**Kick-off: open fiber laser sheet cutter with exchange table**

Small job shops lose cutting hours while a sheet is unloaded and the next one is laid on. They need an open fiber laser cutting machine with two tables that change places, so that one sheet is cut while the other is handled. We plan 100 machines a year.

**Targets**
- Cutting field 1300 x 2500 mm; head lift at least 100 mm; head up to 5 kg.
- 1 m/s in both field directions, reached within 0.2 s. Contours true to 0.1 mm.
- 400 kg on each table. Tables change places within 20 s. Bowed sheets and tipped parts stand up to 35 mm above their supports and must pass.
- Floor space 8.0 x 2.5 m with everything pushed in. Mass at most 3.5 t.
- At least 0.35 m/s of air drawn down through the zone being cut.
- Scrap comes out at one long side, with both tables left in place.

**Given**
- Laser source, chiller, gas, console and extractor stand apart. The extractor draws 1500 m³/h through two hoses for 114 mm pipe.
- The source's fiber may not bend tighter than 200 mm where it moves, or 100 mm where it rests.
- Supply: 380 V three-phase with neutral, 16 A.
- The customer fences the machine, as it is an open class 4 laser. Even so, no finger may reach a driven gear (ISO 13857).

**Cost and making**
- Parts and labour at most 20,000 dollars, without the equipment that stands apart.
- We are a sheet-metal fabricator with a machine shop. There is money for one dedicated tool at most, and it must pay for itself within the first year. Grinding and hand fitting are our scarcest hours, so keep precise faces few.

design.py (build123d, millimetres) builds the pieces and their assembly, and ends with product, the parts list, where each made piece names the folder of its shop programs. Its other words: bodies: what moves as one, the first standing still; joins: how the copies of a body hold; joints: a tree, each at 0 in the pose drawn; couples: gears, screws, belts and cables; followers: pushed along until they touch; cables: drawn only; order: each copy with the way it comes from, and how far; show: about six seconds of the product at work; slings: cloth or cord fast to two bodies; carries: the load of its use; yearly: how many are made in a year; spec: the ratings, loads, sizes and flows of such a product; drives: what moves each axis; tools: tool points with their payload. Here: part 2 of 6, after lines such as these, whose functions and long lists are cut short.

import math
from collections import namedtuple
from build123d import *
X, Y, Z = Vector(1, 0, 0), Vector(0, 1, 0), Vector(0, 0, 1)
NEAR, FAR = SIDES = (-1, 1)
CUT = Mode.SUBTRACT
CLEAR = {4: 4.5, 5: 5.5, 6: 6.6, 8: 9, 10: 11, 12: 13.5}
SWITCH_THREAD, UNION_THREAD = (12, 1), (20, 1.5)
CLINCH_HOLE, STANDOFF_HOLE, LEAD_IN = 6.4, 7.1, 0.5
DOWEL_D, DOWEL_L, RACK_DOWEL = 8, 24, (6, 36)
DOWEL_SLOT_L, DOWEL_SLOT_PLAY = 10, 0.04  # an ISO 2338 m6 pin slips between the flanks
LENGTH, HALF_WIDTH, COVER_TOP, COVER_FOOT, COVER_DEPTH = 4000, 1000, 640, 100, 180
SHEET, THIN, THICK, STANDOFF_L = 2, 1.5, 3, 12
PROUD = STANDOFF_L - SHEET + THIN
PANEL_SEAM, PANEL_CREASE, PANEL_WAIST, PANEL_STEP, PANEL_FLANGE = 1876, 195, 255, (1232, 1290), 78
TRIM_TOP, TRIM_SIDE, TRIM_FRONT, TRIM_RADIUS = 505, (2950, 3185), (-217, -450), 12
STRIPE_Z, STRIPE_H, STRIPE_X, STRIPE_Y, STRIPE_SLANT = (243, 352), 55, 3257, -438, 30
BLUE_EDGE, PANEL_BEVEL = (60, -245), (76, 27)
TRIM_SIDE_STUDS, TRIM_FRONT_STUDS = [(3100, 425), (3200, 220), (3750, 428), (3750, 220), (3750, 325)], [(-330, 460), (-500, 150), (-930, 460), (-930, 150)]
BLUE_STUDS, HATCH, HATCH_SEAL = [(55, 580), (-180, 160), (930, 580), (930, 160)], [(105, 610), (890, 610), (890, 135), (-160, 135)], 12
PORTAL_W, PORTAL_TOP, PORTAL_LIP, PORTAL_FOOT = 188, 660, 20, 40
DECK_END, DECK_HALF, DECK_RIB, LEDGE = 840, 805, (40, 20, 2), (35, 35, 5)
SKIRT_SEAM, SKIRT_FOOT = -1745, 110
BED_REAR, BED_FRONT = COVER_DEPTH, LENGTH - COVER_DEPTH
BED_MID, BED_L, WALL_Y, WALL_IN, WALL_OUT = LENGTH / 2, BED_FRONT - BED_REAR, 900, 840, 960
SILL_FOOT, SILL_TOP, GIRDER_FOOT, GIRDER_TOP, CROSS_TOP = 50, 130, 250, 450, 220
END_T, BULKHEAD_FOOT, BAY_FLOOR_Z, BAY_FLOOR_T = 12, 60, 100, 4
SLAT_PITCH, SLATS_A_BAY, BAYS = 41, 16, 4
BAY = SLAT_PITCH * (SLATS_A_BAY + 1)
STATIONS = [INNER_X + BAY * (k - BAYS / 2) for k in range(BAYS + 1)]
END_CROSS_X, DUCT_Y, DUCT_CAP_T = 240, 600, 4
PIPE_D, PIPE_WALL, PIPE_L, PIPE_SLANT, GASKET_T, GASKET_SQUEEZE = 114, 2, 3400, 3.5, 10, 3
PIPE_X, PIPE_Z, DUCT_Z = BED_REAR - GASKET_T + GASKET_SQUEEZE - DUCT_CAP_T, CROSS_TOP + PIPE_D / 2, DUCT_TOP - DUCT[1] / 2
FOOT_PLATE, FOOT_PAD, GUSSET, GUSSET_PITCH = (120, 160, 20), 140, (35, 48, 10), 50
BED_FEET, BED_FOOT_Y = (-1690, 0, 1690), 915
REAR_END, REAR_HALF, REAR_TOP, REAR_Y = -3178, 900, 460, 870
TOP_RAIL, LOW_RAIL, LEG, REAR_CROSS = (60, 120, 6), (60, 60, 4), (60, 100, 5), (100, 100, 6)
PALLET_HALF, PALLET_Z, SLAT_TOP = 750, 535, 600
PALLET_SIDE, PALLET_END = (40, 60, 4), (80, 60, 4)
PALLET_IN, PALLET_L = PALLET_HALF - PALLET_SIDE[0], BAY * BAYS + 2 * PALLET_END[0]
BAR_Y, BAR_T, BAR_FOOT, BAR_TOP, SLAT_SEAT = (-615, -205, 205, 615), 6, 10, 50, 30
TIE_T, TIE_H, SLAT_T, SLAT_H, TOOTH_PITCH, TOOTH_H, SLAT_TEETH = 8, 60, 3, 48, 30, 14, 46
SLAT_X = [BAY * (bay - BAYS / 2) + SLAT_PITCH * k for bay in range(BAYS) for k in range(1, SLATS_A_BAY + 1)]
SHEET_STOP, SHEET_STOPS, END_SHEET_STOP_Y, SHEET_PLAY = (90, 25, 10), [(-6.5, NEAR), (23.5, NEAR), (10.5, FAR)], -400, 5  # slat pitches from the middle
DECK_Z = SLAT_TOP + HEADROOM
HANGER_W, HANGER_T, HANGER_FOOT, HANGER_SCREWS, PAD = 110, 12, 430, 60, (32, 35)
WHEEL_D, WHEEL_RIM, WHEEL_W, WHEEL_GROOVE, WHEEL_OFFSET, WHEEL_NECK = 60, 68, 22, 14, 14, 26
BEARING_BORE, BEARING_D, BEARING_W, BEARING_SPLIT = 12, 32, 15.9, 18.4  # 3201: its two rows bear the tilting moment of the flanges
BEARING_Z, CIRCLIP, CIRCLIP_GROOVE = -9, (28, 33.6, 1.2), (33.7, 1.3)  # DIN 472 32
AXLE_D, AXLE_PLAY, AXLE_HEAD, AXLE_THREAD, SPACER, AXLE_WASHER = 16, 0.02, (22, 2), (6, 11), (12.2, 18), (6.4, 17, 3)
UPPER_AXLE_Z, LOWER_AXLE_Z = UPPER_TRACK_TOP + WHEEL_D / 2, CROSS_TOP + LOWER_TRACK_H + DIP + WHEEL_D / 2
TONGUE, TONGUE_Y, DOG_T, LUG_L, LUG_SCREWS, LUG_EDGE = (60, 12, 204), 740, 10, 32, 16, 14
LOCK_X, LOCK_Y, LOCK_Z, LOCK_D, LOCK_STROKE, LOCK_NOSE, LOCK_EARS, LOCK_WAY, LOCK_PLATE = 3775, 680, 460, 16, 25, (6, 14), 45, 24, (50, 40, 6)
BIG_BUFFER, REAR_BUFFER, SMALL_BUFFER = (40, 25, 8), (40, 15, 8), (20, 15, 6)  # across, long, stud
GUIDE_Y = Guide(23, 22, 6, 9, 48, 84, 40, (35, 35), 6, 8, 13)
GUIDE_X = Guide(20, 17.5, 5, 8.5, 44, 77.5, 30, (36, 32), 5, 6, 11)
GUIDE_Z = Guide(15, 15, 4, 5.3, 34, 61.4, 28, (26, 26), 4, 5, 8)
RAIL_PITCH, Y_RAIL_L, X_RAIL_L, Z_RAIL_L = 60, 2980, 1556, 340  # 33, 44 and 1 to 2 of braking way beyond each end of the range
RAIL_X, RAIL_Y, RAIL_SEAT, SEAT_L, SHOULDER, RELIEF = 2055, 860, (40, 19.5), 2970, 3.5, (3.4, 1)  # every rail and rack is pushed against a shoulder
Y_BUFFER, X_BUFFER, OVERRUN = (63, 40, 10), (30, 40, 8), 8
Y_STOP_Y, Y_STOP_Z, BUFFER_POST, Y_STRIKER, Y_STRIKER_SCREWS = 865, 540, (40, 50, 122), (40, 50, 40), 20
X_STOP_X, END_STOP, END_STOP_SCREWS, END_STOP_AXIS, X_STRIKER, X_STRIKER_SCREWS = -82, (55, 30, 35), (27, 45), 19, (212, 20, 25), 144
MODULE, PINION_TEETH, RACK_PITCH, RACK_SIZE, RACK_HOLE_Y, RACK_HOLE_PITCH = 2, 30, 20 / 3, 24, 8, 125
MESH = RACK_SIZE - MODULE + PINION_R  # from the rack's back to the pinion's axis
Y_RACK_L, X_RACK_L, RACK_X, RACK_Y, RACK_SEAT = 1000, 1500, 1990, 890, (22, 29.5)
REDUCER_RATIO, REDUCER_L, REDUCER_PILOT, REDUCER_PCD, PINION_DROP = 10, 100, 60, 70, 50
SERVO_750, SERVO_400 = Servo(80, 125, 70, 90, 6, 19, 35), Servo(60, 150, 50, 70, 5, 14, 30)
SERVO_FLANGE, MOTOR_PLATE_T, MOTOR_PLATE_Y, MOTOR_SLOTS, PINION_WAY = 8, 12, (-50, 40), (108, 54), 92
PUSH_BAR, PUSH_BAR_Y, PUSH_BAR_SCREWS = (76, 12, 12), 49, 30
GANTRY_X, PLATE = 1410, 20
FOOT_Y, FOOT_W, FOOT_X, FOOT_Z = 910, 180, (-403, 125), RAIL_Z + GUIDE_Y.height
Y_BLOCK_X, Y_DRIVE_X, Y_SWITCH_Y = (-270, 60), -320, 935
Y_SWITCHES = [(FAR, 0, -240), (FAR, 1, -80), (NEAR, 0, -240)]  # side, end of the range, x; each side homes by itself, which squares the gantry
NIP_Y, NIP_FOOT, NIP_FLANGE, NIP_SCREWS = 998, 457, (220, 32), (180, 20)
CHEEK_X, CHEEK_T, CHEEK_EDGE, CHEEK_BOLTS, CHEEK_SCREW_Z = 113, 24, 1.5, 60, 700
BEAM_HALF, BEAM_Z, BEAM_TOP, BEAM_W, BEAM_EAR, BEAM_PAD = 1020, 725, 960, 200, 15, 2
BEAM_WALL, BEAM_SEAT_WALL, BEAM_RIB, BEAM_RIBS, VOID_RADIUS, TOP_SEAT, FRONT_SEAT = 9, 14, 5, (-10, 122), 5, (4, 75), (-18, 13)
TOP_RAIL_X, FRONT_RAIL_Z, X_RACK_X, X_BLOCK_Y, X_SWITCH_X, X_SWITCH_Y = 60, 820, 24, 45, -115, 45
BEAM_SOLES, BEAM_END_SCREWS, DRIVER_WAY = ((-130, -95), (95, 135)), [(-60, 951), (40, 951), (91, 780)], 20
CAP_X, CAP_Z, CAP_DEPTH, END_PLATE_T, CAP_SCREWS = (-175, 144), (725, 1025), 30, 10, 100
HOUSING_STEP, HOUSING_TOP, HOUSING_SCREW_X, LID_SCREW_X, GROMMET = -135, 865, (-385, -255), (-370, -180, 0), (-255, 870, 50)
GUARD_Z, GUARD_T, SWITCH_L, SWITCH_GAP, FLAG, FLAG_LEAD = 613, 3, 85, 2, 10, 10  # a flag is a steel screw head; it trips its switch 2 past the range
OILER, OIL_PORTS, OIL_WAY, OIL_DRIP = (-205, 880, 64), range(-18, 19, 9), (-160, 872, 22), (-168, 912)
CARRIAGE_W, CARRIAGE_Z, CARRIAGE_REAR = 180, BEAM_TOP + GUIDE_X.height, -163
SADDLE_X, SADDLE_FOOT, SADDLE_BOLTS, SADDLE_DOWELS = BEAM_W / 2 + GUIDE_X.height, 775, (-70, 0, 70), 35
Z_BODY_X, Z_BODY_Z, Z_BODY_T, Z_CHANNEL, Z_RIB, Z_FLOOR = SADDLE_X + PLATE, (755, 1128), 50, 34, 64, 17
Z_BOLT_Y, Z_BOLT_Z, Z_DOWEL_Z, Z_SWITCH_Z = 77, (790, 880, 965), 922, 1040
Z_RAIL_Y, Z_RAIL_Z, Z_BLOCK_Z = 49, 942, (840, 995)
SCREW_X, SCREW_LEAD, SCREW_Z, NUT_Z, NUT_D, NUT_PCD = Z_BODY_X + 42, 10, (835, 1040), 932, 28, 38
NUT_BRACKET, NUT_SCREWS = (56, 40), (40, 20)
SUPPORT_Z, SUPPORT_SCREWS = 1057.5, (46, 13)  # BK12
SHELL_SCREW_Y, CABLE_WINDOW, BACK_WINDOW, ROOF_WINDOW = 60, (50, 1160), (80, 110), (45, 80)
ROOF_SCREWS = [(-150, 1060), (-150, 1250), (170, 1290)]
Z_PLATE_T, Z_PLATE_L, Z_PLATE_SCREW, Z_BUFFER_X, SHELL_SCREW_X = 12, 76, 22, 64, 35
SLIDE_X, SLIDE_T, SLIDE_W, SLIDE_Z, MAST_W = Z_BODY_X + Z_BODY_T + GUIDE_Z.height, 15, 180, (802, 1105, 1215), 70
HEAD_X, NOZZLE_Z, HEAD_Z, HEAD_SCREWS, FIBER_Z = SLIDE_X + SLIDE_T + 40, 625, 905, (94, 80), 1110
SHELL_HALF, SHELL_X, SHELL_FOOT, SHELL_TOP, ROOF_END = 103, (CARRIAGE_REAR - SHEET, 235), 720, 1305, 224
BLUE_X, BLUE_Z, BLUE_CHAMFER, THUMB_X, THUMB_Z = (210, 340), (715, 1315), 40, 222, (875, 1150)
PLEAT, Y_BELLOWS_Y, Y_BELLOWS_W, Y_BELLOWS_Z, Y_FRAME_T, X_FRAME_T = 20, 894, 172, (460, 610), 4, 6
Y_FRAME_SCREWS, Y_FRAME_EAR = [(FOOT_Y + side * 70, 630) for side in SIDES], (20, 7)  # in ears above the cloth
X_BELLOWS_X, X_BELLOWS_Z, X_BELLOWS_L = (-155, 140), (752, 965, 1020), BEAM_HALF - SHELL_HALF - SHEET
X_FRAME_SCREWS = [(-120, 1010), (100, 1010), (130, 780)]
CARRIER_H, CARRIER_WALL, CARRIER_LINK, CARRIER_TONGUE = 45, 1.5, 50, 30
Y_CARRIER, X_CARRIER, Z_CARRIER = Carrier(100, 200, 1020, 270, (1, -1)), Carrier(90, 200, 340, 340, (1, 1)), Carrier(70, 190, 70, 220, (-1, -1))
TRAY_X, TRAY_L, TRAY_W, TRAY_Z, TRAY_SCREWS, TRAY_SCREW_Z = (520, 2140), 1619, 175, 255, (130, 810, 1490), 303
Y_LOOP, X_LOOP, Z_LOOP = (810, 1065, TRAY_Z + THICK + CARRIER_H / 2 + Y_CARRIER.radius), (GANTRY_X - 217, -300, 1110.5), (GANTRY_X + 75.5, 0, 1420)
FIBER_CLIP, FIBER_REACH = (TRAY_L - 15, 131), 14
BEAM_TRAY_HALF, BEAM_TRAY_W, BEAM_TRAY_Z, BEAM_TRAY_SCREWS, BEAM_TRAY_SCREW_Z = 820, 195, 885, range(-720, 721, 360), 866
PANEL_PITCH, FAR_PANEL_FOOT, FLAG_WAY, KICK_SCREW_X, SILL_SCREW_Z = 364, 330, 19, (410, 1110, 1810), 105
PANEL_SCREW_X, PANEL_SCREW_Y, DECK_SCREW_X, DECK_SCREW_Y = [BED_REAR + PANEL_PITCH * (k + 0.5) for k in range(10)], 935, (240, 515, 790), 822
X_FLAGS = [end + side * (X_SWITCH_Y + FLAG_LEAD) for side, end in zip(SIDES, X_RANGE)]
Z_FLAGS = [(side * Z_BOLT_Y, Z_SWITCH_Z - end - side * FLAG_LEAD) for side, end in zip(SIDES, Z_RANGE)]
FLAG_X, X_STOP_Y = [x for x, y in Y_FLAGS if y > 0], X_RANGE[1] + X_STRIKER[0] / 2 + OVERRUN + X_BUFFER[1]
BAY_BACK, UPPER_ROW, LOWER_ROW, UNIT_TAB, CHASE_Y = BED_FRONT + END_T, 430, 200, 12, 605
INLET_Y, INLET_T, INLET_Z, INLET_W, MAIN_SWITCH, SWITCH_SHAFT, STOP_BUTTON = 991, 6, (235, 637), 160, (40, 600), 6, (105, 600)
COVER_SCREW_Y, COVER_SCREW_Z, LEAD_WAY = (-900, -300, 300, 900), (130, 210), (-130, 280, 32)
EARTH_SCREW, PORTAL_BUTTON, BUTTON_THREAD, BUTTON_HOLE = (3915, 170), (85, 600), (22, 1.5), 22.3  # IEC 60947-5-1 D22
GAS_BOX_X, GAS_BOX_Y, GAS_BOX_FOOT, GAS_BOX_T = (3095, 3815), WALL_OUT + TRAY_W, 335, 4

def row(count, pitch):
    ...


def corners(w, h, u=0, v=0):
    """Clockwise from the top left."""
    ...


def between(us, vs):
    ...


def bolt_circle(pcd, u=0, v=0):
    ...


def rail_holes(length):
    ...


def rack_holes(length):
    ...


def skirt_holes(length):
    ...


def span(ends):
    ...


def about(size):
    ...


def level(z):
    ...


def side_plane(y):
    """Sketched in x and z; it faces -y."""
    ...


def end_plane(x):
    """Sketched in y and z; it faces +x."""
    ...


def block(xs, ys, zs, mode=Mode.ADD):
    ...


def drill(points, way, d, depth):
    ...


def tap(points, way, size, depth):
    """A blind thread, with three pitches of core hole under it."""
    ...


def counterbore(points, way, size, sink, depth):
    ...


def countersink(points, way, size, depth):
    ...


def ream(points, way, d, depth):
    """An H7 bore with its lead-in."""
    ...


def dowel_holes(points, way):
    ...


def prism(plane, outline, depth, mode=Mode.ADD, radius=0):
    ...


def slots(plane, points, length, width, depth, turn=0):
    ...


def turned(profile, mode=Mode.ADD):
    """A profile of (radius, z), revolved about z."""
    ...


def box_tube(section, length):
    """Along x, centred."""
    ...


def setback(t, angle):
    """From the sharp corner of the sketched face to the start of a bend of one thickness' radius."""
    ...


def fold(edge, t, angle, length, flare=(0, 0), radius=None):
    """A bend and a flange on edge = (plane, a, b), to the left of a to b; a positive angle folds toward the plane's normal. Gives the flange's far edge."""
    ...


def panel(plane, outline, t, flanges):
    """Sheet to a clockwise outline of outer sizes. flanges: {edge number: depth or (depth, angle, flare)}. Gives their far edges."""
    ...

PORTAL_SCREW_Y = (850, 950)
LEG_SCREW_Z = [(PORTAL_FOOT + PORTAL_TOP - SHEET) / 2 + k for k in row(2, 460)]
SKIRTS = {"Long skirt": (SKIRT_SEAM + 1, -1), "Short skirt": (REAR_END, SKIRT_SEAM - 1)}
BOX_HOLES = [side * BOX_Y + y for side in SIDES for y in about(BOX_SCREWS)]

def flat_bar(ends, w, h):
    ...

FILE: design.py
def make_pallet_end():
    # The hole clears the lock pin's nose and vents the tube in welding
    with BuildPart() as part:
        box_tube(PALLET_END, 2 * PALLET_IN)
        drill([(LOCK_Y, STATIONS[-1] + PALLET_END[0] / 2 - LOCK_X, -PALLET_END[1] / 2)], Z, LOCK_WAY, PALLET_END[2])
    return part.part


def make_lock_plate():
    # The lock pin sets the pallet along the bed; the slot leaves its place across to the guide wheels. It passes beside the other pallet's sheet
    length, w, h = LOCK_PLATE
    with BuildPart() as part:
        block(about(length), about(w), (-h, 0))
        slots(level(-h), [(0, 0)], LOCK_WAY, LOCK_D, h)
    return part.part


def make_pallet_tie():
    with BuildPart() as part:
        block(about(TIE_T), (-PALLET_IN, PALLET_IN), (0, TIE_H))
        for y in BAR_Y:
            block(about(TIE_T), (y - BAR_T / 2 - 0.5, y + BAR_T / 2 + 0.5), (BAR_FOOT, BAR_TOP + 0.5), CUT)
    return part.part


def make_slat_bar():
    with BuildPart() as part:
        with BuildSketch(side_plane(0)):
            with Locations((0, BAR_FOOT)):
                Rectangle(BAY * BAYS, BAR_TOP - BAR_FOOT, align=(Align.CENTER, Align.MIN))
            with Locations(*[(x, SLAT_SEAT) for x in SLAT_X]):
                Rectangle(SLAT_T + 0.4, BAR_TOP, align=(Align.CENTER, Align.MIN), mode=CUT)
        extrude(amount=BAR_T / 2, both=True)
    return part.part


def make_slat():
    """A wearing part: it stands in the slots of the four bars and lifts out."""
    top, half = SLAT_TOP - PALLET_Z, SLAT_TEETH * TOOTH_PITCH / 2
    teeth = [p for y in row(SLAT_TEETH, -TOOTH_PITCH) for p in ((y + 1, top), (y - 1, top), (y - TOOTH_PITCH / 2, top - TOOTH_H))]
    with BuildPart() as part:
        with BuildSketch(end_plane(0)):
            Polygon((-half, top - SLAT_H), (half, top - SLAT_H), (half, top - TOOTH_H), *teeth, align=None)
            with Locations(*[(y, SLAT_SEAT) for y in BAR_Y]):
                Rectangle(BAR_T + 0.6, SLAT_H, align=(Align.CENTER, Align.MAX), mode=CUT)
        extrude(amount=SLAT_T / 2, both=True)
    return part.part


def make_sheet_stop():
    """Reaches in from the pallet's frame, between two slats, to the edge of the field."""
    return flat_bar((0, SHEET_STOP[0]), *SHEET_STOP[1:])


def make_tongue():
    # Hangs from the lower pallet into the shuttle
    w, t, length = TONGUE
    with BuildPart() as part:
        prism(side_plane(t / 2), [(-w / 2, 0), (w / 2, 0), (w / 2, 5 - length), (w / 2 - 5, -length), (5 - w / 2, -length), (-w / 2, 5 - length)], t)
    return part.part


def make_hanger_pad():
    w, h = PAD
    with BuildPart() as part:
        block(about(HANGER_W), (0, w), (0, h))
        tap([(x, w, h / 2) for x in about(HANGER_SCREWS)], -Y, 8, 15)
    return part.part


def make_upper_hanger():
    """Two screws set it on its pad for welding."""
    with BuildPart() as part:
        prism(side_plane(HANGER_T / 2), between(about(HANGER_W), (HANGER_FOOT - UPPER_AXLE_Z, PALLET_Z + PAD[1] - UPPER_AXLE_Z)), HANGER_T, radius=3)
        ream([(0, HANGER_T / 2, 0)], -Y, AXLE_D, HANGER_T)
        countersink([(x, HANGER_T / 2, PALLET_Z + PAD[1] / 2 - UPPER_AXLE_Z) for x in about(HANGER_SCREWS)], -Y, 8, HANGER_T)
    return part.part


def make_lower_hanger():
    top, half = PALLET_Z + 45 - LOWER_AXLE_Z, HANGER_W / 2
    with BuildPart() as part:
        prism(side_plane(HANGER_T / 2), [(-half, top), (half, top), (half, top - 60), (28, -28), (-28, -28), (-half, top - 60)], HANGER_T, radius=6)
        ream([(0, HANGER_T / 2, 0)], -Y, AXLE_D, HANGER_T)
    return part.part


BEARING_FACE = BEARING_Z + BEARING_W
SPACER_L, AXLE_END = WHEEL_OFFSET + BEARING_Z, WHEEL_OFFSET + BEARING_FACE - 1
AXLE_SEAT, AXLE_BODY = BEARING_BORE - AXLE_PLAY / 2, AXLE_D - AXLE_PLAY  # it slips into bearing and hanger
AXLE_PROFILE = [(AXLE_SEAT / 2 - LEAD_IN, AXLE_END), (AXLE_SEAT / 2, AXLE_END - LEAD_IN), (AXLE_SEAT / 2, -1), (AXLE_BODY / 2, -2),
                (AXLE_BODY / 2, -HANGER_T), (AXLE_HEAD[0] / 2, -HANGER_T), (AXLE_HEAD[0] / 2, -HANGER_T - AXLE_HEAD[1])]
SPACER_PROFILE = [(SPACER[1] / 2 - LEAD_IN, SPACER_L), (SPACER[1] / 2, SPACER_L - LEAD_IN), (SPACER[1] / 2, 0)]


def make_axle_spacer():
    # The axle's screw clamps bearing, spacer and hanger against the axle's head
    with BuildPart() as part:
        turned([(SPACER[0] / 2, SPACER_L), *SPACER_PROFILE, (SPACER[0] / 2, 0)])
    return part.part


def make_stub_axle():
    # z = 0 is the hanger's face on the wheel's side
    with BuildPart() as part:
        turned([(0, AXLE_END), *AXLE_PROFILE, (0, AXLE_PROFILE[-1][1])])
        tap([(0, 0, AXLE_END)], -Z, *AXLE_THREAD)
    return part.part


WHEEL_SEAT = BEARING_D - 0.02  # N7
WHEEL_BORE = [(WHEEL_SEAT / 2 + LEAD_IN, WHEEL_W / 2), (WHEEL_SEAT / 2, WHEEL_W / 2 - LEAD_IN), (WHEEL_SEAT / 2, BEARING_Z),
              (WHEEL_NECK / 2, BEARING_Z), (WHEEL_NECK / 2, -WHEEL_W / 2)]


def wheel_rim(d):
    return [(d / 2 - LEAD_IN, WHEEL_W / 2), (d / 2, WHEEL_W / 2 - LEAD_IN), (d / 2, -WHEEL_W / 2)]


def wheel_body(d):
    # The bearing is pressed in up to a shoulder, and a circlip shuts it in
    turned(wheel_rim(d) + WHEEL_BORE[::-1])
    drill([(0, 0, BEARING_FACE)], Z, *CIRCLIP_GROOVE)


def make_guide_wheel():
    # The far wheels are flanged on both sides
    with BuildPart() as part:
        wheel_body(WHEEL_RIM)
        turned(between((WHEEL_D / 2, WHEEL_RIM), about(WHEEL_GROOVE)), CUT)
    return part.part


def make_plain_wheel():
    # The near wheels have no flanges, so that the gauge may be 5 off
    with BuildPart() as part:
        wheel_body(WHEEL_D)
    return part.part


# Gantry

def drive_seat(place):
    """The way for a pinion, and the threads for motor plate and push bar, in a plate whose top is at place."""
    def on(points):
        return [(place * Pos(*p)).position for p in points]
    drill(on([(0, 0)]), -Z, PINION_WAY, PLATE)
    drill(on(corners(*MOTOR_SLOTS)), -Z, 8, PLATE)
    drill(on([(side * PUSH_BAR_SCREWS, PUSH_BAR_Y) for side in SIDES]), -Z, 5, PLATE)


def gantry_foot(side):
    # Rides on two guide blocks and carries a drive and two cheeks
    with BuildPart() as part:
        prism(level(0), between(FOOT_X, about(FOOT_W)), PLATE, radius=4)
        counterbore([(x, y, PLATE) for u in Y_BLOCK_X for x, y in corners(*GUIDE_Y.holes, u, RAIL_Y - FOOT_Y)], -Z, 6, PLATE - GUIDE_Y.grip, PLATE)
        counterbore([(x, y, 0) for x, y in corners(2 * CHEEK_X, 2 * CHEEK_BOLTS)], Z, 10, 10.5, PLATE)
        dowel_holes([(end * CHEEK_X, 0, PLATE) for end in SIDES], -Z)
        drive_seat(Pos(Y_DRIVE_X, RACK_Y + MESH - FOOT_Y, PLATE))
        drill([(FOOT_X[0] + Y_STRIKER[0] / 2 + x, Y_STOP_Y - FOOT_Y, 0) for x in about(Y_STRIKER_SCREWS)], Z, 8, PLATE)
        drill([(sum(FOOT_X) / 2 + x, NIP_Y - NIP_SCREWS[1] - FOOT_Y, 0) for x in about(NIP_SCREWS[0])], Z, 5, PLATE)
        tap([(x, FOOT_W / 2, PLATE / 2) for x in HOUSING_SCREW_X], -Y, 5, 10)
        tap([(x, -FOOT_W / 2, PLATE / 2) for x in LID_SCREW_X], Y, 5, 10)
        drill([(OILER[0], OILER[1] - FOOT_Y + k, 0) for k in about(OILER[2])], Z, 5, PLATE)
        drill([(OIL_WAY[0], OIL_WAY[1] - FOOT_Y, 0)], Z, OIL_WAY[2], PLATE)
        drill([(OIL_DRIP[0], OIL_DRIP[1] - FOOT_Y, 0)], Z, CLEAR[6], PLATE)
        drill([(x, Y_SWITCH_Y - FOOT_Y, 0) for hand, _, x in Y_SWITCHES if hand == side], Z, SWITCH_THREAD[0], PLATE)
        if side == NEAR:
            mirror(about=Plane.XZ, mode=Mode.REPLACE)
    return part.part


def make_near_gantry_foot():
    return gantry_foot(NEAR)


def make_far_gantry_foot():
    return gantry_foot(FAR)


def make_y_striker():
    # Meets the rear buffer, as the front cheek meets the front one
    length, w, h = Y_STRIKER
    with BuildPart() as part:
        block(about(length), about(w), (0, h))
        drill([(x, 0, 0) for x in about(Y_STRIKER_SCREWS)], Z, CLEAR[8], h)
    return part.part


def make_cheek():
    height = BEAM_Z - FOOT_Z - PLATE
    with BuildPart() as part:
        block(about(CHEEK_T), about(FOOT_W), (0, height))
        chamfer(part.edges().filter_by(Axis.X, reverse=True), CHEEK_EDGE)  # clears the bend of the end housing
        prism(end_plane(-CHEEK_T / 2), corners(100, 110, 0, height / 2), CHEEK_T, CUT, radius=20)
        tap([(CHEEK_T / 2, y - FOOT_Y, z - FOOT_Z - PLATE) for y, z in Y_FRAME_SCREWS], -X, 5, 13)
        for z, way in ((0, Z), (height, -Z)):
            tap([(0, side * CHEEK_BOLTS, z) for side in SIDES], way, 10, 24)
            dowel_holes([(0, 0, z)], way)
        for side in SIDES:
            tap([(0, side * FOOT_W / 2, CHEEK_SCREW_Z - FOOT_Z - PLATE)], Y * -side, 5, 10)
    return part.part


def beam_section(stock=0):
    # Outline and voids of the extrusion in x and z; stock stands on the two seats and the two soles until they are milled
    rear, front, top, rail = -BEAM_W / 2, BEAM_W / 2 - BEAM_PAD, BEAM_TOP - BEAM_PAD - BEAM_Z, FRONT_RAIL_Z - BEAM_Z
    pad, (seat_from, seat_to), (low, high), ((heel, arch), (ball, toe)) = BEAM_PAD + stock, TOP_SEAT, FRONT_SEAT, BEAM_SOLES
    outline = [(heel, -stock), (arch, -stock), (arch, BEAM_PAD), (ball, BEAM_PAD), (ball, -stock), (toe, -stock), (toe, BEAM_EAR), (front, BEAM_EAR),
               (front, rail + low), (front + pad, rail + low), (front + pad, rail + high), (front, rail + high),
               (front, top), (seat_to, top), (seat_to, top + pad), (seat_from, top + pad), (seat_from, top),
               (heel, top), (heel, top - BEAM_SEAT_WALL), (rear, top - BEAM_SEAT_WALL), (rear, BEAM_EAR), (heel, BEAM_EAR)]
    rib_x, rib_z = BEAM_RIBS
    voids = [between(xs, zs) for xs in ((rear + BEAM_WALL, rib_x - BEAM_RIB / 2), (rib_x + BEAM_RIB / 2, front - BEAM_SEAT_WALL))
             for zs in ((BEAM_PAD + BEAM_WALL, rib_z - BEAM_RIB / 2), (rib_z + BEAM_RIB / 2, top - BEAM_SEAT_WALL))]
    return outline, voids


TOP_SHOULDER, FRONT_SHOULDER = (X_RACK_X, TOP_RAIL_X - GUIDE_X.rail_w / 2), (FRONT_SEAT[0], -GUIDE_X.rail_w / 2)  # what the mill leaves of the stock


def make_beam():
    outline, voids = beam_section()
    top, wall = BEAM_TOP - BEAM_Z, BEAM_SEAT_WALL + BEAM_PAD
    bolts = [p for side in SIDES for p in corners(2 * CHEEK_X, 2 * CHEEK_BOLTS, 0, side * FOOT_Y)]
    with BuildPart() as part:
        prism(side_plane(BEAM_HALF), outline, 2 * BEAM_HALF)
        for void in voids:
            prism(side_plane(BEAM_HALF), void, 2 * BEAM_HALF, CUT, radius=VOID_RADIUS)
        block(TOP_SHOULDER, about(2 * BEAM_HALF), (top, top + SHOULDER))
        block((BEAM_W / 2, BEAM_W / 2 + SHOULDER), about(2 * BEAM_HALF), [FRONT_RAIL_Z - BEAM_Z + z for z in FRONT_SHOULDER])
        drill([(TOP_RAIL_X, y, top) for y in rail_holes(X_RAIL_L)], -Z, 5, wall)
        drill([(BEAM_W / 2, y, FRONT_RAIL_Z - BEAM_Z) for y in rail_holes(X_RAIL_L)], -X, 5, wall)
        drill([(X_RACK_X - RACK_HOLE_Y, y, top) for y in rack_holes(X_RACK_L)], -Z, 6, wall)
        ream([(X_RACK_X - RACK_HOLE_Y, 0, top)], -Z, RACK_DOWEL[0], wall)
        drill([(X_STOP_X, side * (X_STOP_Y + y), top) for side in SIDES for y in END_STOP_SCREWS], -Z, 6, wall)
        drill([(X_SWITCH_X, y, top) for y in X_FLAGS], -Z, FLAG, wall)
        drill([(-BEAM_W / 2, y, BEAM_TRAY_SCREW_Z - BEAM_Z) for y in BEAM_TRAY_SCREWS], X, 6, BEAM_WALL)
        drill([(x, y, 0) for x, y in bolts], Z, CLEAR[10], BEAM_EAR)
        drill([(x, y, top) for x, y in bolts if x < 0], -Z, DRIVER_WAY, wall)  # down to the rear bolts
        # One dowel at each end, in the front cheek; the far one's slot takes up the error in their distance
        ream([(CHEEK_X, NEAR * FOOT_Y, 0)], Z, DOWEL_D, BEAM_EAR)
        slots(level(0), [(CHEEK_X, FAR * FOOT_Y)], DOWEL_SLOT_L, DOWEL_D + DOWEL_SLOT_PLAY, BEAM_EAR, 90)
        chamfer(part.edges(Select.LAST).group_by(Axis.Z)[0], LEAD_IN)
        for side in SIDES:
            tap([(x, side * BEAM_HALF, z - BEAM_Z) for x, z in BEAM_END_SCREWS], Y * -side, 6, 14)
    return part.part


CAP_MID = sum(CAP_Z) / 2


def make_beam_end_plate():
    half = END_PLATE_T / 2
    with BuildPart() as part:
        prism(side_plane(half), between((CAP_X[0] + SHEET, CAP_X[1] - SHEET - 0.5), about(span(CAP_Z) - 2 * SHEET - 1)), END_PLATE_T, radius=4)
        drill([(x, -half, z - CAP_MID) for x, z in BEAM_END_SCREWS], Y, CLEAR[6], END_PLATE_T)
        drill([(x, -half, z - CAP_MID) for x, z in X_FRAME_SCREWS], Y, CLEAR[5], END_PLATE_T)
        tap([(CAP_X[0] + SHEET, 0, side * CAP_SCREWS) for side in SIDES], X, 5, 10)
    return part.part


def make_motor_plate():
    # z = 0 is the reducer's face (pilot 60, bolt circle 70); the rack lies toward -y, and the slots set the mesh
    with BuildPart() as part:
        prism(level(-MOTOR_PLATE_T), between(about(130), MOTOR_PLATE_Y), MOTOR_PLATE_T, radius=5)
        ream([(0, 0, 0)], -Z, REDUCER_PILOT, MOTOR_PLATE_T)
        drill([(x, y, 0) for x, y in bolt_circle(REDUCER_PCD)], -Z, CLEAR[6], MOTOR_PLATE_T)
        slots(level(-MOTOR_PLATE_T), corners(*MOTOR_SLOTS), CLEAR[8] + 5, CLEAR[8], MOTOR_PLATE_T, 90)
    return part.part


def make_push_bar():
    length, w, h = PUSH_BAR
    with BuildPart() as part:
        block(about(length), about(w), (0, h))
        drill([(side * PUSH_BAR_SCREWS, 0, 0) for side in SIDES], Z, CLEAR[5], h)
        drill([(0, -w / 2, h / 2)], Y, 6, w)
    return part.part


def make_end_stop():
    # Holds a buffer on top of the beam, in the way of the carriage's striker
    length, w, h = END_STOP
    with BuildPart() as part:
        block((0, length), about(w), (0, h))
        counterbore([(x, 0, h) for x in END_STOP_SCREWS], -Z, 6, 8, h)
        tap([(0, 0, END_STOP_AXIS)], X, X_BUFFER[2], 12)
    return part.part


# Carriage and Z unit

X_DRIVE_X, Z_SHOULDER = X_RACK_X - MESH, Z_RAIL_Y + GUIDE_Z.rail_w / 2


def make_carriage_plate():
    with BuildPart() as part:
        prism(level(0), between((CARRIAGE_REAR, SADDLE_X), about(CARRIAGE_W)), PLATE, radius=3)
        counterbore([(x, y, PLATE) for side in SIDES for y, x in corners(*GUIDE_X.holes, side * X_BLOCK_Y, TOP_RAIL_X)], -Z, 5, PLATE - GUIDE_X.grip, PLATE)
        drive_seat(Pos(X_DRIVE_X, 0, PLATE) * Rot(0, 0, 90))
        drill([(X_SWITCH_X, side * X_SWITCH_Y, 0) for side in SIDES], Z, SWITCH_THREAD[0], PLATE)
        drill([(X_STOP_X, y, 0) for y in about(X_STRIKER_SCREWS)], Z, CLEAR[8], PLATE)
        tap([(SADDLE_X, y, PLATE / 2) for y in SADDLE_BOLTS], -X, 8, 18)
        dowel_holes([(SADDLE_X, side * SADDLE_DOWELS, PLATE / 2) for side in SIDES], -X)
        tap([(CARRIAGE_REAR, side * SHELL_SCREW_Y, PLATE / 2) for side in SIDES], X, 5, 10)
    return part.part


def make_x_striker():
    """Hangs under the carriage plate; its ends stand out past the housing and meet the buffers."""
    length, w, h = X_STRIKER
    with BuildPart() as part:
        block(about(length), about(w), (-h, 0))
        drill([(x, 0, 0) for x in about(X_STRIKER_SCREWS)], -Z, 8, h)
    return part.part


def make_saddle():
    """z = 0 is the underside of the carriage plate."""
    with BuildPart() as part:
        prism(end_plane(0), between(about(CARRIAGE_W), (SADDLE_FOOT - CARRIAGE_Z, PLATE)), PLATE, radius=3)
        counterbore([(PLATE, y, z) for side in SIDES for y, z in corners(*GUIDE_X.holes, side * X_BLOCK_Y, FRONT_RAIL_Z - CARRIAGE_Z)], -X, 5, PLATE - GUIDE_X.grip, PLATE)
        counterbore([(PLATE, y, PLATE / 2) for y in SADDLE_BOLTS], -X, 8, 10, PLATE)
        drill([(0, side * Z_BOLT_Y, z - CARRIAGE_Z) for side in SIDES for z in Z_BOLT_Z], X, 8, PLATE)
        # The near dowel locates the saddle; the far one keeps it level, in a slot
        ream([(0, NEAR * SADDLE_DOWELS, PLATE / 2)], X, DOWEL_D, PLATE)
        slots(end_plane(0), [(FAR * SADDLE_DOWELS, PLATE / 2)], DOWEL_SLOT_L, DOWEL_D + DOWEL_SLOT_PLAY, PLATE)
        chamfer(part.edges(Select.LAST).group_by(Axis.X)[0], LEAD_IN)
        ream([(PLATE, side * Z_BOLT_Y, Z_DOWEL_Z - CARRIAGE_Z) for side in SIDES], -X, DOWEL_D, PLATE)
    return part.part


def make_z_body():
    """Two ribs carry the rails; ball screw, bearing unit and coupling lie between them."""
    foot = Z_BODY_Z[0]
    half = [(0, CARRIAGE_W / 2), (PLATE, CARRIAGE_W / 2), (PLATE, Z_RIB), (Z_BODY_T + SHOULDER, Z_RIB), (Z_BODY_T + SHOULDER, Z_SHOULDER), (Z_BODY_T, Z_SHOULDER),
            (Z_BODY_T, Z_CHANNEL), (Z_FLOOR, Z_CHANNEL)]
    with BuildPart() as part:
        prism(level(0), half + [(x, -y) for x, y in half[::-1]], span(Z_BODY_Z))
        tap([(Z_BODY_T, side * Z_RAIL_Y, Z_RAIL_Z + z - foot) for side in SIDES for z in rail_holes(Z_RAIL_L)], -X, 4, 12)
        drill([(0, side * Z_BOLT_Y, z - foot) for side in SIDES for z in Z_BOLT_Z], X, CLEAR[8], PLATE)
        # The near dowel locates the body; the far one keeps it upright, in a slot that takes up the error in their distance
        ream([(0, NEAR * Z_BOLT_Y, Z_DOWEL_Z - foot)], X, DOWEL_D, PLATE)
        slots(end_plane(0), [(FAR * Z_BOLT_Y, Z_DOWEL_Z - foot)], DOWEL_SLOT_L, DOWEL_D + DOWEL_SLOT_PLAY, PLATE)
        chamfer(part.edges(Select.LAST).group_by(Axis.X)[0], LEAD_IN)
        drill([(0, y, z - foot) for y, z in corners(*SUPPORT_SCREWS, 0, SUPPORT_Z)], X, 6, Z_FLOOR)
        drill([(0, y, Z_SWITCH_Z - foot) for y, _ in Z_FLAGS], X, SWITCH_THREAD[0], PLATE)
        for z, way in ((0, Z), (span(Z_BODY_Z), -Z)):
            tap([(Z_PLATE_SCREW, side * Z_RAIL_Y, z) for side in SIDES], way, 8, 16)
    return part.part


def z_end_plate(wing, nose):
    """Screwed to an end of the Z body; it holds two buffers and the sides of the housing."""
    half = [(0, SHELL_HALF), (wing, SHELL_HALF), (Z_PLATE_L, nose)]
    prism(level(0), half + [(x, -y) for x, y in half[::-1]], Z_PLATE_T, radius=5)
    drill([(Z_PLATE_SCREW, side * Z_RAIL_Y, 0) for side in SIDES], Z, CLEAR[8], Z_PLATE_T)
    drill([(Z_BUFFER_X, side * Z_RAIL_Y, 0) for side in SIDES], Z, SMALL_BUFFER[2], Z_PLATE_T)
    for side in SIDES:
        tap([(SHELL_SCREW_X, side * SHELL_HALF, Z_PLATE_T / 2)], Y * -side, 5, 10)


def make_z_stop_plate():
    with BuildPart() as part:
        z_end_plate(55, Z_RIB)
    return part.part


def make_z_motor_plate():
    """For a 60 frame servo: pilot 50, bolt circle 70. The slide's upper flag passes its corner."""
    with BuildPart() as part:
        z_end_plate(48, 48)
        ream([(SCREW_X - Z_BODY_X, 0, Z_PLATE_T)], -Z, SERVO_400.pilot, Z_PLATE_T)
        drill([(x, y, 0) for x, y in bolt_circle(SERVO_400.pcd, SCREW_X - Z_BODY_X)], Z, SERVO_400.screw, Z_PLATE_T)
    return part.part


def make_nut_bracket():
    """The origin is on the screw's axis, under the flange of a 1610 ball nut."""
    (w, h), front = NUT_BRACKET, SLIDE_X - SCREW_X
    with BuildPart() as part:
        prism(level(-h), between((-22, front), about(w)), h, radius=2)
        ream([(0, 0, 0)], -Z, NUT_D, h)
        tap([(x, y, 0) for x, y in bolt_circle(NUT_PCD)], -Z, 5, 12)
        tap([(front, y, z) for y, z in corners(*NUT_SCREWS, 0, -h / 2)], -X, 6, 11)
    return part.part


Z_BLOCK_HOLES = [p for side in SIDES for z in Z_BLOCK_Z for p in corners(*GUIDE_Z.holes, side * Z_RAIL_Y, z)]
NUT_HOLES = corners(*NUT_SCREWS, 0, NUT_Z - NUT_BRACKET[1] / 2)


def make_z_slide():
    """Carries the head; its mast takes the moving end of the top carrier, and two steel flags on its back trip the limit switches."""
    foot, shoulder, top = SLIDE_Z
    half = [(MAST_W / 2, top - foot), (MAST_W / 2, shoulder - foot), (SLIDE_W / 2, shoulder - foot), (SLIDE_W / 2, 0)]
    with BuildPart() as part:
        prism(end_plane(0), half + [(-y, z) for y, z in half[::-1]], SLIDE_T, radius=10)
        counterbore([(SLIDE_T, y, z - foot) for y, z in Z_BLOCK_HOLES], -X, 4, SLIDE_T - GUIDE_Z.grip, SLIDE_T)
        counterbore([(SLIDE_T, y, z - foot) for y, z in NUT_HOLES], -X, 6, 8, SLIDE_T)
        drill([(0, y, z - foot) for y, z in corners(*HEAD_SCREWS, 0, HEAD_Z)], X, 6, SLIDE_T)
        drill([(0, y, z - foot) for y, z in Z_FLAGS], X, FLAG, SLIDE_T)
        drill([(0, y, Z_LOOP[2] - Z_CARRIER.moving - CARRIER_TONGUE / 2 - foot) for y in about(Z_CARRIER.width - 24)], X, 5, SLIDE_T)
    return part.part


# Covers of the bed and the rear frame

PANEL_TOP = GIRDER_TOP + SHEET
NEAR_FACE = Plane((0, 0, 0), X, Y)  # sketched along x and downward; the inside lies toward +y


def panel_screws(ends):
    drill([(x - ends[0], HALF_WIDTH - PANEL_SCREW_Y, 0) for x in PANEL_SCREW_X if ends[0] < x < ends[1]], -Z, CLEAR[6], SHEET)

REAR_PANEL, FRONT_PANEL, FAR_PANEL = (BED_REAR + 2, PANEL_SEAM - 1), (PANEL_SEAM + 1, BED_FRONT - 3), (BED_REAR + 3, BED_REAR + 4 * PANEL_PITCH - 3)


def make_rear_side_panel():
    """Narrow at the rear; past the slanted step its foot is creased inward."""
    length, waist, crease = span(REAR_PANEL), PANEL_TOP - PANEL_WAIST, PANEL_TOP - PANEL_CREASE
    outline = [(length, 0), (0, 0), (0, waist), (PANEL_STEP[0] - REAR_PANEL[0], waist), (PANEL_STEP[1] - REAR_PANEL[0], crease), (length, crease)]
    with BuildPart() as part:
        panel(NEAR_FACE, outline, SHEET, {0: PANEL_FLANGE, 2: 37, 4: (*PANEL_BEVEL, (-38, 0))})
        panel_screws(REAR_PANEL)
        drill([(FLAG_X[0] - REAR_PANEL[0], HALF_WIDTH - Y_SWITCH_Y, 0)], -Z, FLAG_WAY, SHEET)
    return part.part


def make_front_side_panel():
    """It runs on behind the corner trim and shows through its slots."""
    with BuildPart() as part:
        panel(NEAR_FACE, between((0, span(FRONT_PANEL)), (0, PANEL_TOP - PANEL_CREASE)), SHEET, {0: (*PANEL_BEVEL, (0, 0)), 2: PANEL_FLANGE})
        panel_screws(FRONT_PANEL)
        drill([(x - FRONT_PANEL[0], 0, z - PANEL_TOP) for x, z in TRIM_SIDE_STUDS], Y, STANDOFF_HOLE, SHEET)
    return part.part


def make_far_side_panel():
    # Narrow all along, to leave the cable tray free
    with BuildPart() as part:
        panel(NEAR_FACE, between((0, span(FAR_PANEL)), (0, PANEL_TOP - FAR_PANEL_FOOT)), SHEET, {0: 37, 2: PANEL_FLANGE})
        panel_screws(FAR_PANEL)
        drill([(FAR_PANEL[1] - FLAG_X[0], HALF_WIDTH - Y_SWITCH_Y, 0)], -Z, FLAG_WAY, SHEET)
    return part.part


def make_gas_box_lid():
    # Runs on from the far side panels, and comes off with two screws
    edge, front = GAS_BOX_Y + 2 * SHEET, GAS_BOX_X[1]
    with BuildPart() as part:
        panel(NEAR_FACE, between((0, span(GAS_BOX_X)), (0, 25)), SHEET, {2: edge - HALF_WIDTH + PANEL_FLANGE})
        drill([(front - x, edge - PANEL_SCREW_Y, 0) for x in PANEL_SCREW_X[-2:]], -Z, CLEAR[6], SHEET)
        drill([(front - FLAG_X[1], edge - Y_SWITCH_Y, 0)], -Z, FLAG_WAY, SHEET)
    return part.part


def make_kick_plate():
    with BuildPart() as part:
        prism(side_plane(0), between((0, span(REAR_PANEL)), (-25, 185)), SHEET, radius=3)
        prism(side_plane(0), corners(GUSSET_PITCH + 30, 46, BED_MID + BED_FEET[0] - REAR_PANEL[0], -25), SHEET, CUT)  # round the foot's gussets
        drill([(x - REAR_PANEL[0], 0, 0) for x in KICK_SCREW_X], -Y, CLEAR[6], SHEET)
    return part.part


FRONT_FACE = Plane((0, 0, 0), Y, -X)  # sketched along y and downward; the inside lies toward -x


def make_front_cover():
    """The origin is the middle of its top front edge."""
    screw_x, depth = END_T / 2 - COVER_DEPTH, COVER_DEPTH + 2
    with BuildPart() as part:
        panel(FRONT_FACE, between((-HALF_WIDTH, HALF_WIDTH), (0, COVER_TOP - COVER_FOOT)), SHEET, {1: depth, 2: depth, 3: depth})
        drill([(screw_x, y, 0) for y in COVER_SCREW_Y], -Z, CLEAR[5], SHEET)
        drill([(screw_x, HALF_WIDTH, z - COVER_TOP) for z in COVER_SCREW_Z], -Y, CLEAR[5], SHEET)
        drill([(0, y, z - COVER_TOP) for y, z in TRIM_FRONT_STUDS + BLUE_STUDS], -X, STANDOFF_HOLE, SHEET)
        prism(end_plane(-SHEET), [(y, z - COVER_TOP) for y, z in HATCH], SHEET, CUT, radius=20)  # behind the blue panel, to all the electrics
        drill([(EARTH_SCREW[0] - LENGTH, HALF_WIDTH, EARTH_SCREW[1] - COVER_TOP)], -Y, CLEAR[5], SHEET)
        block((-depth, BAY_BACK + INLET_W - 15 - LENGTH), (HALF_WIDTH - SHEET, HALF_WIDTH), (INLET_Z[0] + 10 - COVER_TOP, 0), CUT)  # round the inlet plate
    return part.part


def make_blue_panel():
    high = COVER_TOP - COVER_FOOT
    with BuildPart() as part:
        panel(FRONT_FACE, [(BLUE_EDGE[1], high), (HALF_WIDTH, high), (HALF_WIDTH, 0), (BLUE_EDGE[0], 0)], THIN, {k: PROUD - 0.5 for k in range(4)})
        drill([(0, y, z - COVER_TOP) for y, z in BLUE_STUDS], -X, CLEAR[5], THIN)
    return part.part


TRIM_CORNER = Vector(LENGTH + PROUD, -HALF_WIDTH - PROUD, TRIM_TOP)


def make_corner_trim():
    """Wraps the near front corner; two slots run round the bend. The origin is its top corner."""
    (x0, y0, z0), high, round_ = TRIM_CORNER, TRIM_TOP - COVER_FOOT, TRIM_RADIUS + THIN
    lip, back = PROUD - 0.5, setback(THIN, 90)
    top, foot = (y - y0 - round_ for y in TRIM_FRONT)
    with BuildPart() as part:
        panel(NEAR_FACE, [(TRIM_SIDE[1] - x0, high), (-round_ - 3, high), (-round_ - 3, 0), (TRIM_SIDE[0] - x0, 0)], THIN, {2: lip, 3: lip})
        prism(NEAR_FACE, between((-round_ - 3, -round_), (back, high)), THIN)
        front, _, _ = fold((NEAR_FACE, (-round_, high), (-round_, back)), THIN, 90, top, radius=TRIM_RADIUS)
        prism(front, [(0, foot), (0, top), (high - back, top)], THIN, CUT)
        fold((front, (high - back, top), (high - back, 3)), THIN, 90, lip - back)
        for z in STRIPE_Z:
            low, up = z - z0, z + STRIPE_H - z0
            prism(side_plane(round_), [(STRIPE_X - x0, up), (0, up), (0, low), (STRIPE_X + STRIPE_SLANT - x0, low)], round_, CUT)
            prism(end_plane(-round_), [(0, up), (STRIPE_Y - y0, up), (STRIPE_Y - STRIPE_SLANT - y0, low), (0, low)], round_, CUT)
        drill([(x - x0, 0, z - z0) for x, z in TRIM_SIDE_STUDS], Y, CLEAR[6], THIN)
        drill([(0, y - y0, z - z0) for y, z in TRIM_FRONT_STUDS], -X, CLEAR[6], THIN)
    return part.part


def make_portal_beam():
    with BuildPart() as part:
        panel(Plane((0, 0, 0), X, -Z), between((-2 * SHEET, PORTAL_W), (-HALF_WIDTH, HALF_WIDTH)), SHEET, {1: PORTAL_LIP, 3: PORTAL_LIP})
        drill([(BED_REAR - END_T / 2, side * y, 0) for side in SIDES for y in PORTAL_SCREW_Y], -Z, CLEAR[5], SHEET)
    return part.part


def portal_leg():
    """Turned over, it serves the far side."""
    panel(NEAR_FACE, between((0, BED_REAR + 1), about(PORTAL_TOP - SHEET - PORTAL_FOOT)), SHEET, {3: HALF_WIDTH - REAR_HALF})
    drill([(BED_REAR - END_T / 2, 0, z - sum(LEG_SCREW_Z) / 2) for z in LEG_SCREW_Z], Y, CLEAR[5], SHEET)


def make_portal_leg():
    with BuildPart() as part:
        portal_leg()
    return part.part


def make_far_portal_leg():
    # Holds a stop button where the pallets run in under the portal
    with BuildPart() as part:
        portal_leg()
        drill([(PORTAL_BUTTON[0], 0, sum(LEG_SCREW_Z) / 2 - PORTAL_BUTTON[1])], Y, BUTTON_HOLE, SHEET)
    return part.part


def make_deck():
    """Roofs the pallets' way behind the field; its feet lie on the ledges, under the bellows."""
    length, lip = DECK_END - PORTAL_W, (PORTAL_TOP - DECK_Z - SHEET, -90, (0, 0))
    leg = DECK_Z + SHEET - GIRDER_TOP - 2 * SHEET
    with BuildPart() as part:
        tips = panel(Plane((0, 0, SHEET), X, -Z), between((SHEET + 0.5, length), (-DECK_HALF, DECK_HALF)), SHEET, {0: leg, 1: lip, 2: leg, 3: lip})
        for k in (0, 2):
            fold(tips[k], SHEET, -90, 30)
        drill([(x - PORTAL_W, side * DECK_SCREW_Y, GIRDER_TOP - DECK_Z) for x in DECK_SCREW_X for side in SIDES], Z, CLEAR[6], SHEET)
    return part.part


def make_deck_rib():
    # One lies along each edge of the deck, which would sag onto the sheet without them
    with BuildPart() as part:
        box_tube(DECK_RIB, 2 * DECK_HALF - 10)
    return part.part


def skirt(length):
    """Hangs from the top of a rail of the rear frame."""
    panel(NEAR_FACE, between(about(length), (0, REAR_TOP + SHEET - SKIRT_FOOT)), SHEET, {2: 41})
    drill([(x, SHEET + TOP_RAIL[0] / 2, 0) for x in skirt_holes(length)], -Z, CLEAR[6], SHEET)


def make_long_skirt():
    with BuildPart() as part:
        skirt(span(SKIRTS["Long skirt"]))
    return part.part


def make_short_skirt():
    with BuildPart() as part:
        skirt(span(SKIRTS["Short skirt"]))
    return part.part


def make_end_skirt():
    """Its flange lies between those of the side skirts."""
    back = setback(SHEET, 90)
    with BuildPart() as part:
        prism(NEAR_FACE, between(about(2 * (REAR_HALF + SHEET)), (back, REAR_TOP + SHEET - SKIRT_FOOT)), SHEET)
        fold((NEAR_FACE, (WALL_IN - 5, back), (5 - WALL_IN, back)), SHEET, 90, 41 - back)
        drill([(x, SHEET + TOP_RAIL[0] / 2, 0) for x in skirt_holes(2 * REAR_HALF)], -Z, CLEAR[6], SHEET)
        drill([(y, 0, -SHEET - TOP_RAIL[1] / 2) for y in BOX_HOLES], Y, CLEAR[5], SHEET)
        pipe_y = round(DUCT_Y - (PIPE_X - REAR_END) * math.tan(math.radians(PIPE_SLANT)))
        drill([(side * pipe_y, 0, PIPE_Z - REAR_TOP - SHEET) for side in SIDES], Y, PIPE_D + 16, SHEET)  # for the exhaust pipes
    return part.part


def make_bed_tray():
    # Under the long carrier, on the far girder; the drawers come out beneath it
    with BuildPart() as part:
        panel(level(0), between((0, TRAY_L), (0, TRAY_W)), THICK, {0: 32, 2: 68})
        drill([(x, 0, TRAY_SCREW_Z - TRAY_Z) for x in TRAY_SCREWS], Y, CLEAR[6], THICK)
        drill([(*FIBER_CLIP, 0)], Z, CLINCH_HOLE, THICK)
        drill([(Y_LOOP[0] + Y_CARRIER.fixed + CARRIER_TONGUE / 2 - TRAY_X[0], Y_LOOP[1] + y - WALL_OUT, 0) for y in about(Y_CARRIER.width - 24)], Z, CLINCH_HOLE, THICK)
    return part.part


# Covers of the gantry and the carriage

HOUSING_Y = FOOT_Y + FOOT_W / 2 + SHEET


def end_housing(side):
    """Slides over a gantry foot and its drive from outside. The origin is on its outer face, level with the foot's underside."""
    rear, front, top, shelf, depth = FOOT_X[0] - SHEET, FOOT_X[1] + SHEET, HOUSING_TOP - FOOT_Z, BEAM_Z - 2 - FOOT_Z, FOOT_W + 2 * SHEET
    with BuildPart() as part:
        panel(side_plane(0), [(rear, -1), (rear, top), (HOUSING_STEP, top), (HOUSING_STEP, shelf), (front, shelf), (front, -1)], SHEET, {0: depth, 1: depth, 4: depth})
        drill([(x, 0, PLATE / 2) for x in HOUSING_SCREW_X] + [(end * CHEEK_X, 0, CHEEK_SCREW_Z - FOOT_Z) for end in SIDES], -Y, CLEAR[5], SHEET)
        for x, d in ((rear, CLINCH_HOLE), (front - SHEET, CLEAR[5])):
            drill([(x, y - HOUSING_Y, z - FOOT_Z) for y, z in Y_FRAME_SCREWS], X, d, SHEET)
        drill([(GROMMET[0], GROMMET[1] - HOUSING_Y, top)], -Z, GROMMET[2], SHEET)
        if side == NEAR:
            mirror(about=Plane.XZ, mode=Mode.REPLACE)
    return part.part


def make_near_end_housing():
    return end_housing(NEAR)


def make_far_end_housing():
    return end_housing(FAR)


def make_housing_lid():
    # Shuts drive, rack and rail off from the sparks, down to the hem of the bellows
    rear, top, shelf, front = FOOT_X[0] + 1, HOUSING_TOP - SHEET - 1 - FOOT_Z, BEAM_Z - 2 - FOOT_Z, CHEEK_T / 2 - CHEEK_X
    toe, hem = FOOT_X[1] - 1, Y_BELLOWS_Z[0] - FOOT_Z
    outline = [(rear, hem), (rear, top), (HOUSING_STEP, top), (HOUSING_STEP, shelf), (front, shelf), (front, PLATE), (toe, PLATE), (toe, hem)]
    with BuildPart() as part:
        prism(side_plane(SHEET / 2), outline, SHEET, radius=2)
        drill([(x, -SHEET / 2, PLATE / 2) for x in LID_SCREW_X] + [(-CHEEK_X, -SHEET / 2, CHEEK_SCREW_Z - FOOT_Z)], Y, CLEAR[5], SHEET)
    return part.part


def make_nip_guard():
    # Hangs under a gantry foot before the pinion; the slits over and under it are 6 and 5 wide (ISO 13857)
    back, (length, depth) = setback(THICK, 90), NIP_FLANGE
    with BuildPart() as part:
        panel(NEAR_FACE, between(about(span(FOOT_X)), (back, FOOT_Z - NIP_FOOT)), THICK, {1: depth, 3: depth})
        fold((NEAR_FACE, (length / 2, back), (-length / 2, back)), THICK, 90, depth - back)
        drill([(x, NIP_SCREWS[1], 0) for x in about(NIP_SCREWS[0])], -Z, CLEAR[5], THICK)
    return part.part


def spark_guard(side):
    """Roofs the bellows beside the nozzle."""
    half = FOOT_W / 2
    with BuildPart() as part:
        panel(level(0), [(0, -half), (0, half), (120, half), (185, 35), (215, -40), (215, -half)], GUARD_T, {0: 38})
        drill([(0, y - FOOT_Y, z - GUARD_Z) for y, z in Y_FRAME_SCREWS], X, CLEAR[5], GUARD_T)
        if side == NEAR:
            mirror(about=Plane.XZ, mode=Mode.REPLACE)
    return part.part


def make_near_spark_guard():
    return spark_guard(NEAR)


def make_far_spark_guard():
    return spark_guard(FAR)


def make_beam_cap():
    with BuildPart() as part:
        panel(side_plane(CAP_DEPTH), between(CAP_X, about(span(CAP_Z))), SHEET, {k: CAP_DEPTH for k in range(4)})
        drill([(CAP_X[0], END_PLATE_T / 2, side * CAP_SCREWS) for side in SIDES], X, CLEAR[5], SHEET)
    return part.part


SHELF_Z = Y_LOOP[2] + Y_CARRIER.radius - CARRIER_H / 2 - THICK


def make_carrier_bracket():
    # Tows the long carrier from the far gantry foot
    with BuildPart() as part:
        panel(level(0), between((HOUSING_SCREW_X[0] - 15, HOUSING_SCREW_X[1] + 15), (THICK, 120)), THICK, {2: (SHELF_Z - FOOT_Z, -90, (0, 0))})
        drill([(x, 0, FOOT_Z + PLATE / 2 - SHELF_Z) for x in HOUSING_SCREW_X], Y, CLEAR[5], THICK)
        drill([(Y_LOOP[0] + Y_CARRIER.moving + CARRIER_TONGUE / 2 - GANTRY_X, Y_LOOP[1] + y - HOUSING_Y, 0) for y in about(Y_CARRIER.width - 24)], Z, CLINCH_HOLE, THICK)
    return part.part


def make_beam_tray():
    """Under the cross carrier; x = 0 is the beam's rear wall."""
    with BuildPart() as part:
        panel(level(0), between((-BEAM_TRAY_W, -THICK), (-BEAM_TRAY_HALF, BEAM_TRAY_HALF)), THICK, {1: (32, -90, (0, 0)), 3: 90})
        drill([(0, y, BEAM_TRAY_SCREW_Z - BEAM_TRAY_Z) for y in BEAM_TRAY_SCREWS], -X, CLEAR[6], THICK)
        drill([(X_LOOP[0] + x - GANTRY_X + BEAM_W / 2, X_LOOP[1] + X_CARRIER.fixed + CARRIER_TONGUE / 2, 0) for x in about(X_CARRIER.width - 24)], Z, CLINCH_HOLE, THICK)
    return part.part


SHELL_SCREW_Z = (Z_BODY_Z[0] - Z_PLATE_T / 2, Z_BODY_Z[1] + Z_PLATE_T / 2)


def make_carriage_side():
    """Reaches round the beam; three rows of vents cool the servos. z = 0 is its top."""
    (rear, front), throat, ear = SHELL_X, X_BELLOWS_X[1] - PLEAT, X_BELLOWS_Z[0]
    outline = [(rear, CARRIAGE_Z), (rear, SHELL_TOP), (front, SHELL_TOP), (front, SHELL_FOOT), (X_BELLOWS_X[1], SHELL_FOOT), (X_BELLOWS_X[1], ear), (throat, ear), (throat, CARRIAGE_Z)]
    screws = X_FRAME_SCREWS + ROOF_SCREWS + [(Z_BODY_X + SHELL_SCREW_X, z) for z in SHELL_SCREW_Z]
    with BuildPart() as part:
        prism(side_plane(SHEET / 2), [(x, z - SHELL_TOP) for x, z in outline], SHEET, radius=4)
        slots(side_plane(SHEET / 2), [(x - 6, z - 142) for x in row(9, 24) for z in row(3, 46)], 30, 11, SHEET, 90)
        drill([(x, -SHEET / 2, z - SHELL_TOP) for x, z in screws], Y, CLEAR[5], SHEET)
        drill([(THUMB_X, -SHEET / 2, z - SHELL_TOP) for z in THUMB_Z], Y, CLINCH_HOLE, SHEET)
    return part.part


ARCH_FOOT_X = Z_LOOP[0] - Z_CARRIER.radius - GANTRY_X
ROOF_WINDOW_X, WINDOW_RADIUS = ARCH_FOOT_X - 4, 10


def make_carriage_roof():
    """Roof and back in one, with lips that the sides are screwed to; the lines come in at the back and leave through the roof."""
    top, bend = Plane((0, 0, 0), X, -Z), setback(SHEET, 90)
    rear, half, high = SHELL_X[0] + bend, SHELL_HALF - bend, SHELL_TOP - CARRIAGE_Z - bend
    with BuildPart() as part:
        prism(top, between((rear, ROOF_END), (-half, half)), SHEET)
        back, _, _ = fold((top, (rear, -half), (rear, half)), SHEET, 90, high)
        for edge in ((top, (rear + 40, half), (ROOF_END - 24, half)), (top, (ROOF_END - 24, -half), (rear + 40, -half)),
                     (back, (0, 30), (0, high - 40)), (back, (2 * half, high - 40), (2 * half, 30))):
            fold(edge, SHEET, 90, 20)
        drill([(x, -SHELL_HALF, z - SHELL_TOP) for x, z in ROOF_SCREWS], Y, CLINCH_HOLE, 2 * SHELL_HALF)
        prism(level(-SHEET), corners(*ROOF_WINDOW, ROOF_WINDOW_X), SHEET, CUT, radius=WINDOW_RADIUS)
        prism(end_plane(SHELL_X[0]), corners(*BACK_WINDOW, CABLE_WINDOW[0], CABLE_WINDOW[1] - SHELL_TOP), SHEET, CUT, radius=WINDOW_RADIUS)
        drill([(SHELL_X[0], side * SHELL_SCREW_Y, CARRIAGE_Z + PLATE / 2 - SHELL_TOP) for side in SIDES], X, CLEAR[5], SHEET)
    return part.part


def make_arch_bracket():
    with BuildPart() as part:
        panel(level(0), between((0, 40), about(170)), THICK, {3: (55, 90, (-20, -20))})
        drill([(0, y, Z_LOOP[2] - Z_CARRIER.fixed - CARRIER_TONGUE / 2 - SHELL_TOP) for y in about(Z_CARRIER.width - 24)], X, CLINCH_HOLE, THICK)
    return part.part


HOOD_TOP = X_LOOP[2] + X_CARRIER.radius + CARRIER_H / 2 + THICK


def make_carrier_hood():
    """A gusset on the housing's back, whose roof tows the cross carrier."""
    with BuildPart() as part:
        panel(FRONT_FACE, [(75, 0), (-215, 0), (-215, 70), (-SHELL_HALF, 235), (0, 235), (0, 70), (75, 70)], THICK, {0: 105})
        drill([(X_LOOP[0] + x - GANTRY_X - SHELL_X[0], X_LOOP[1] + X_CARRIER.moving + CARRIER_TONGUE / 2, 0) for x in about(X_CARRIER.width - 24)], -Z, CLINCH_HOLE, THICK)
    return part.part


def make_head_cover():
    """Five faces, open at the top; the notch shows the nozzle. The origin is the middle of its top front edge."""
    half, high, back = SHELL_HALF + 2 * SHEET, span(BLUE_Z), setback(SHEET, 45)
    bevel = (BLUE_CHAMFER * math.sqrt(2) - back, 45, (0, 0))
    with BuildPart() as part:
        tips = panel(FRONT_FACE, between(about(2 * (half - BLUE_CHAMFER)), (0, high)), SHEET, {1: bevel, 3: bevel})
        for edge in tips.values():
            fold(edge, SHEET, 45, span(BLUE_X) - BLUE_CHAMFER - back)
        prism(FRONT_FACE, [(-50, high), (50, high), (30, high - 165), (-30, high - 165)], SHEET, CUT)
        drill([(THUMB_X - BLUE_X[1], -half, z - BLUE_Z[1]) for z in THUMB_Z], Y, CLEAR[6], 2 * half)
    return part.part


# Bought: guides and drives

def rail_section(guide, play=0):
    w, h = guide.rail_w / 2 + play, guide.rail_h
    half = [(w, h + play), (w, 0.8 * h), (w - 3, 0.65 * h), (w - 3, 0.45 * h), (w, 0.3 * h), (w, 0)]
    return half + [(-y, z) for y, z in half[::-1]]
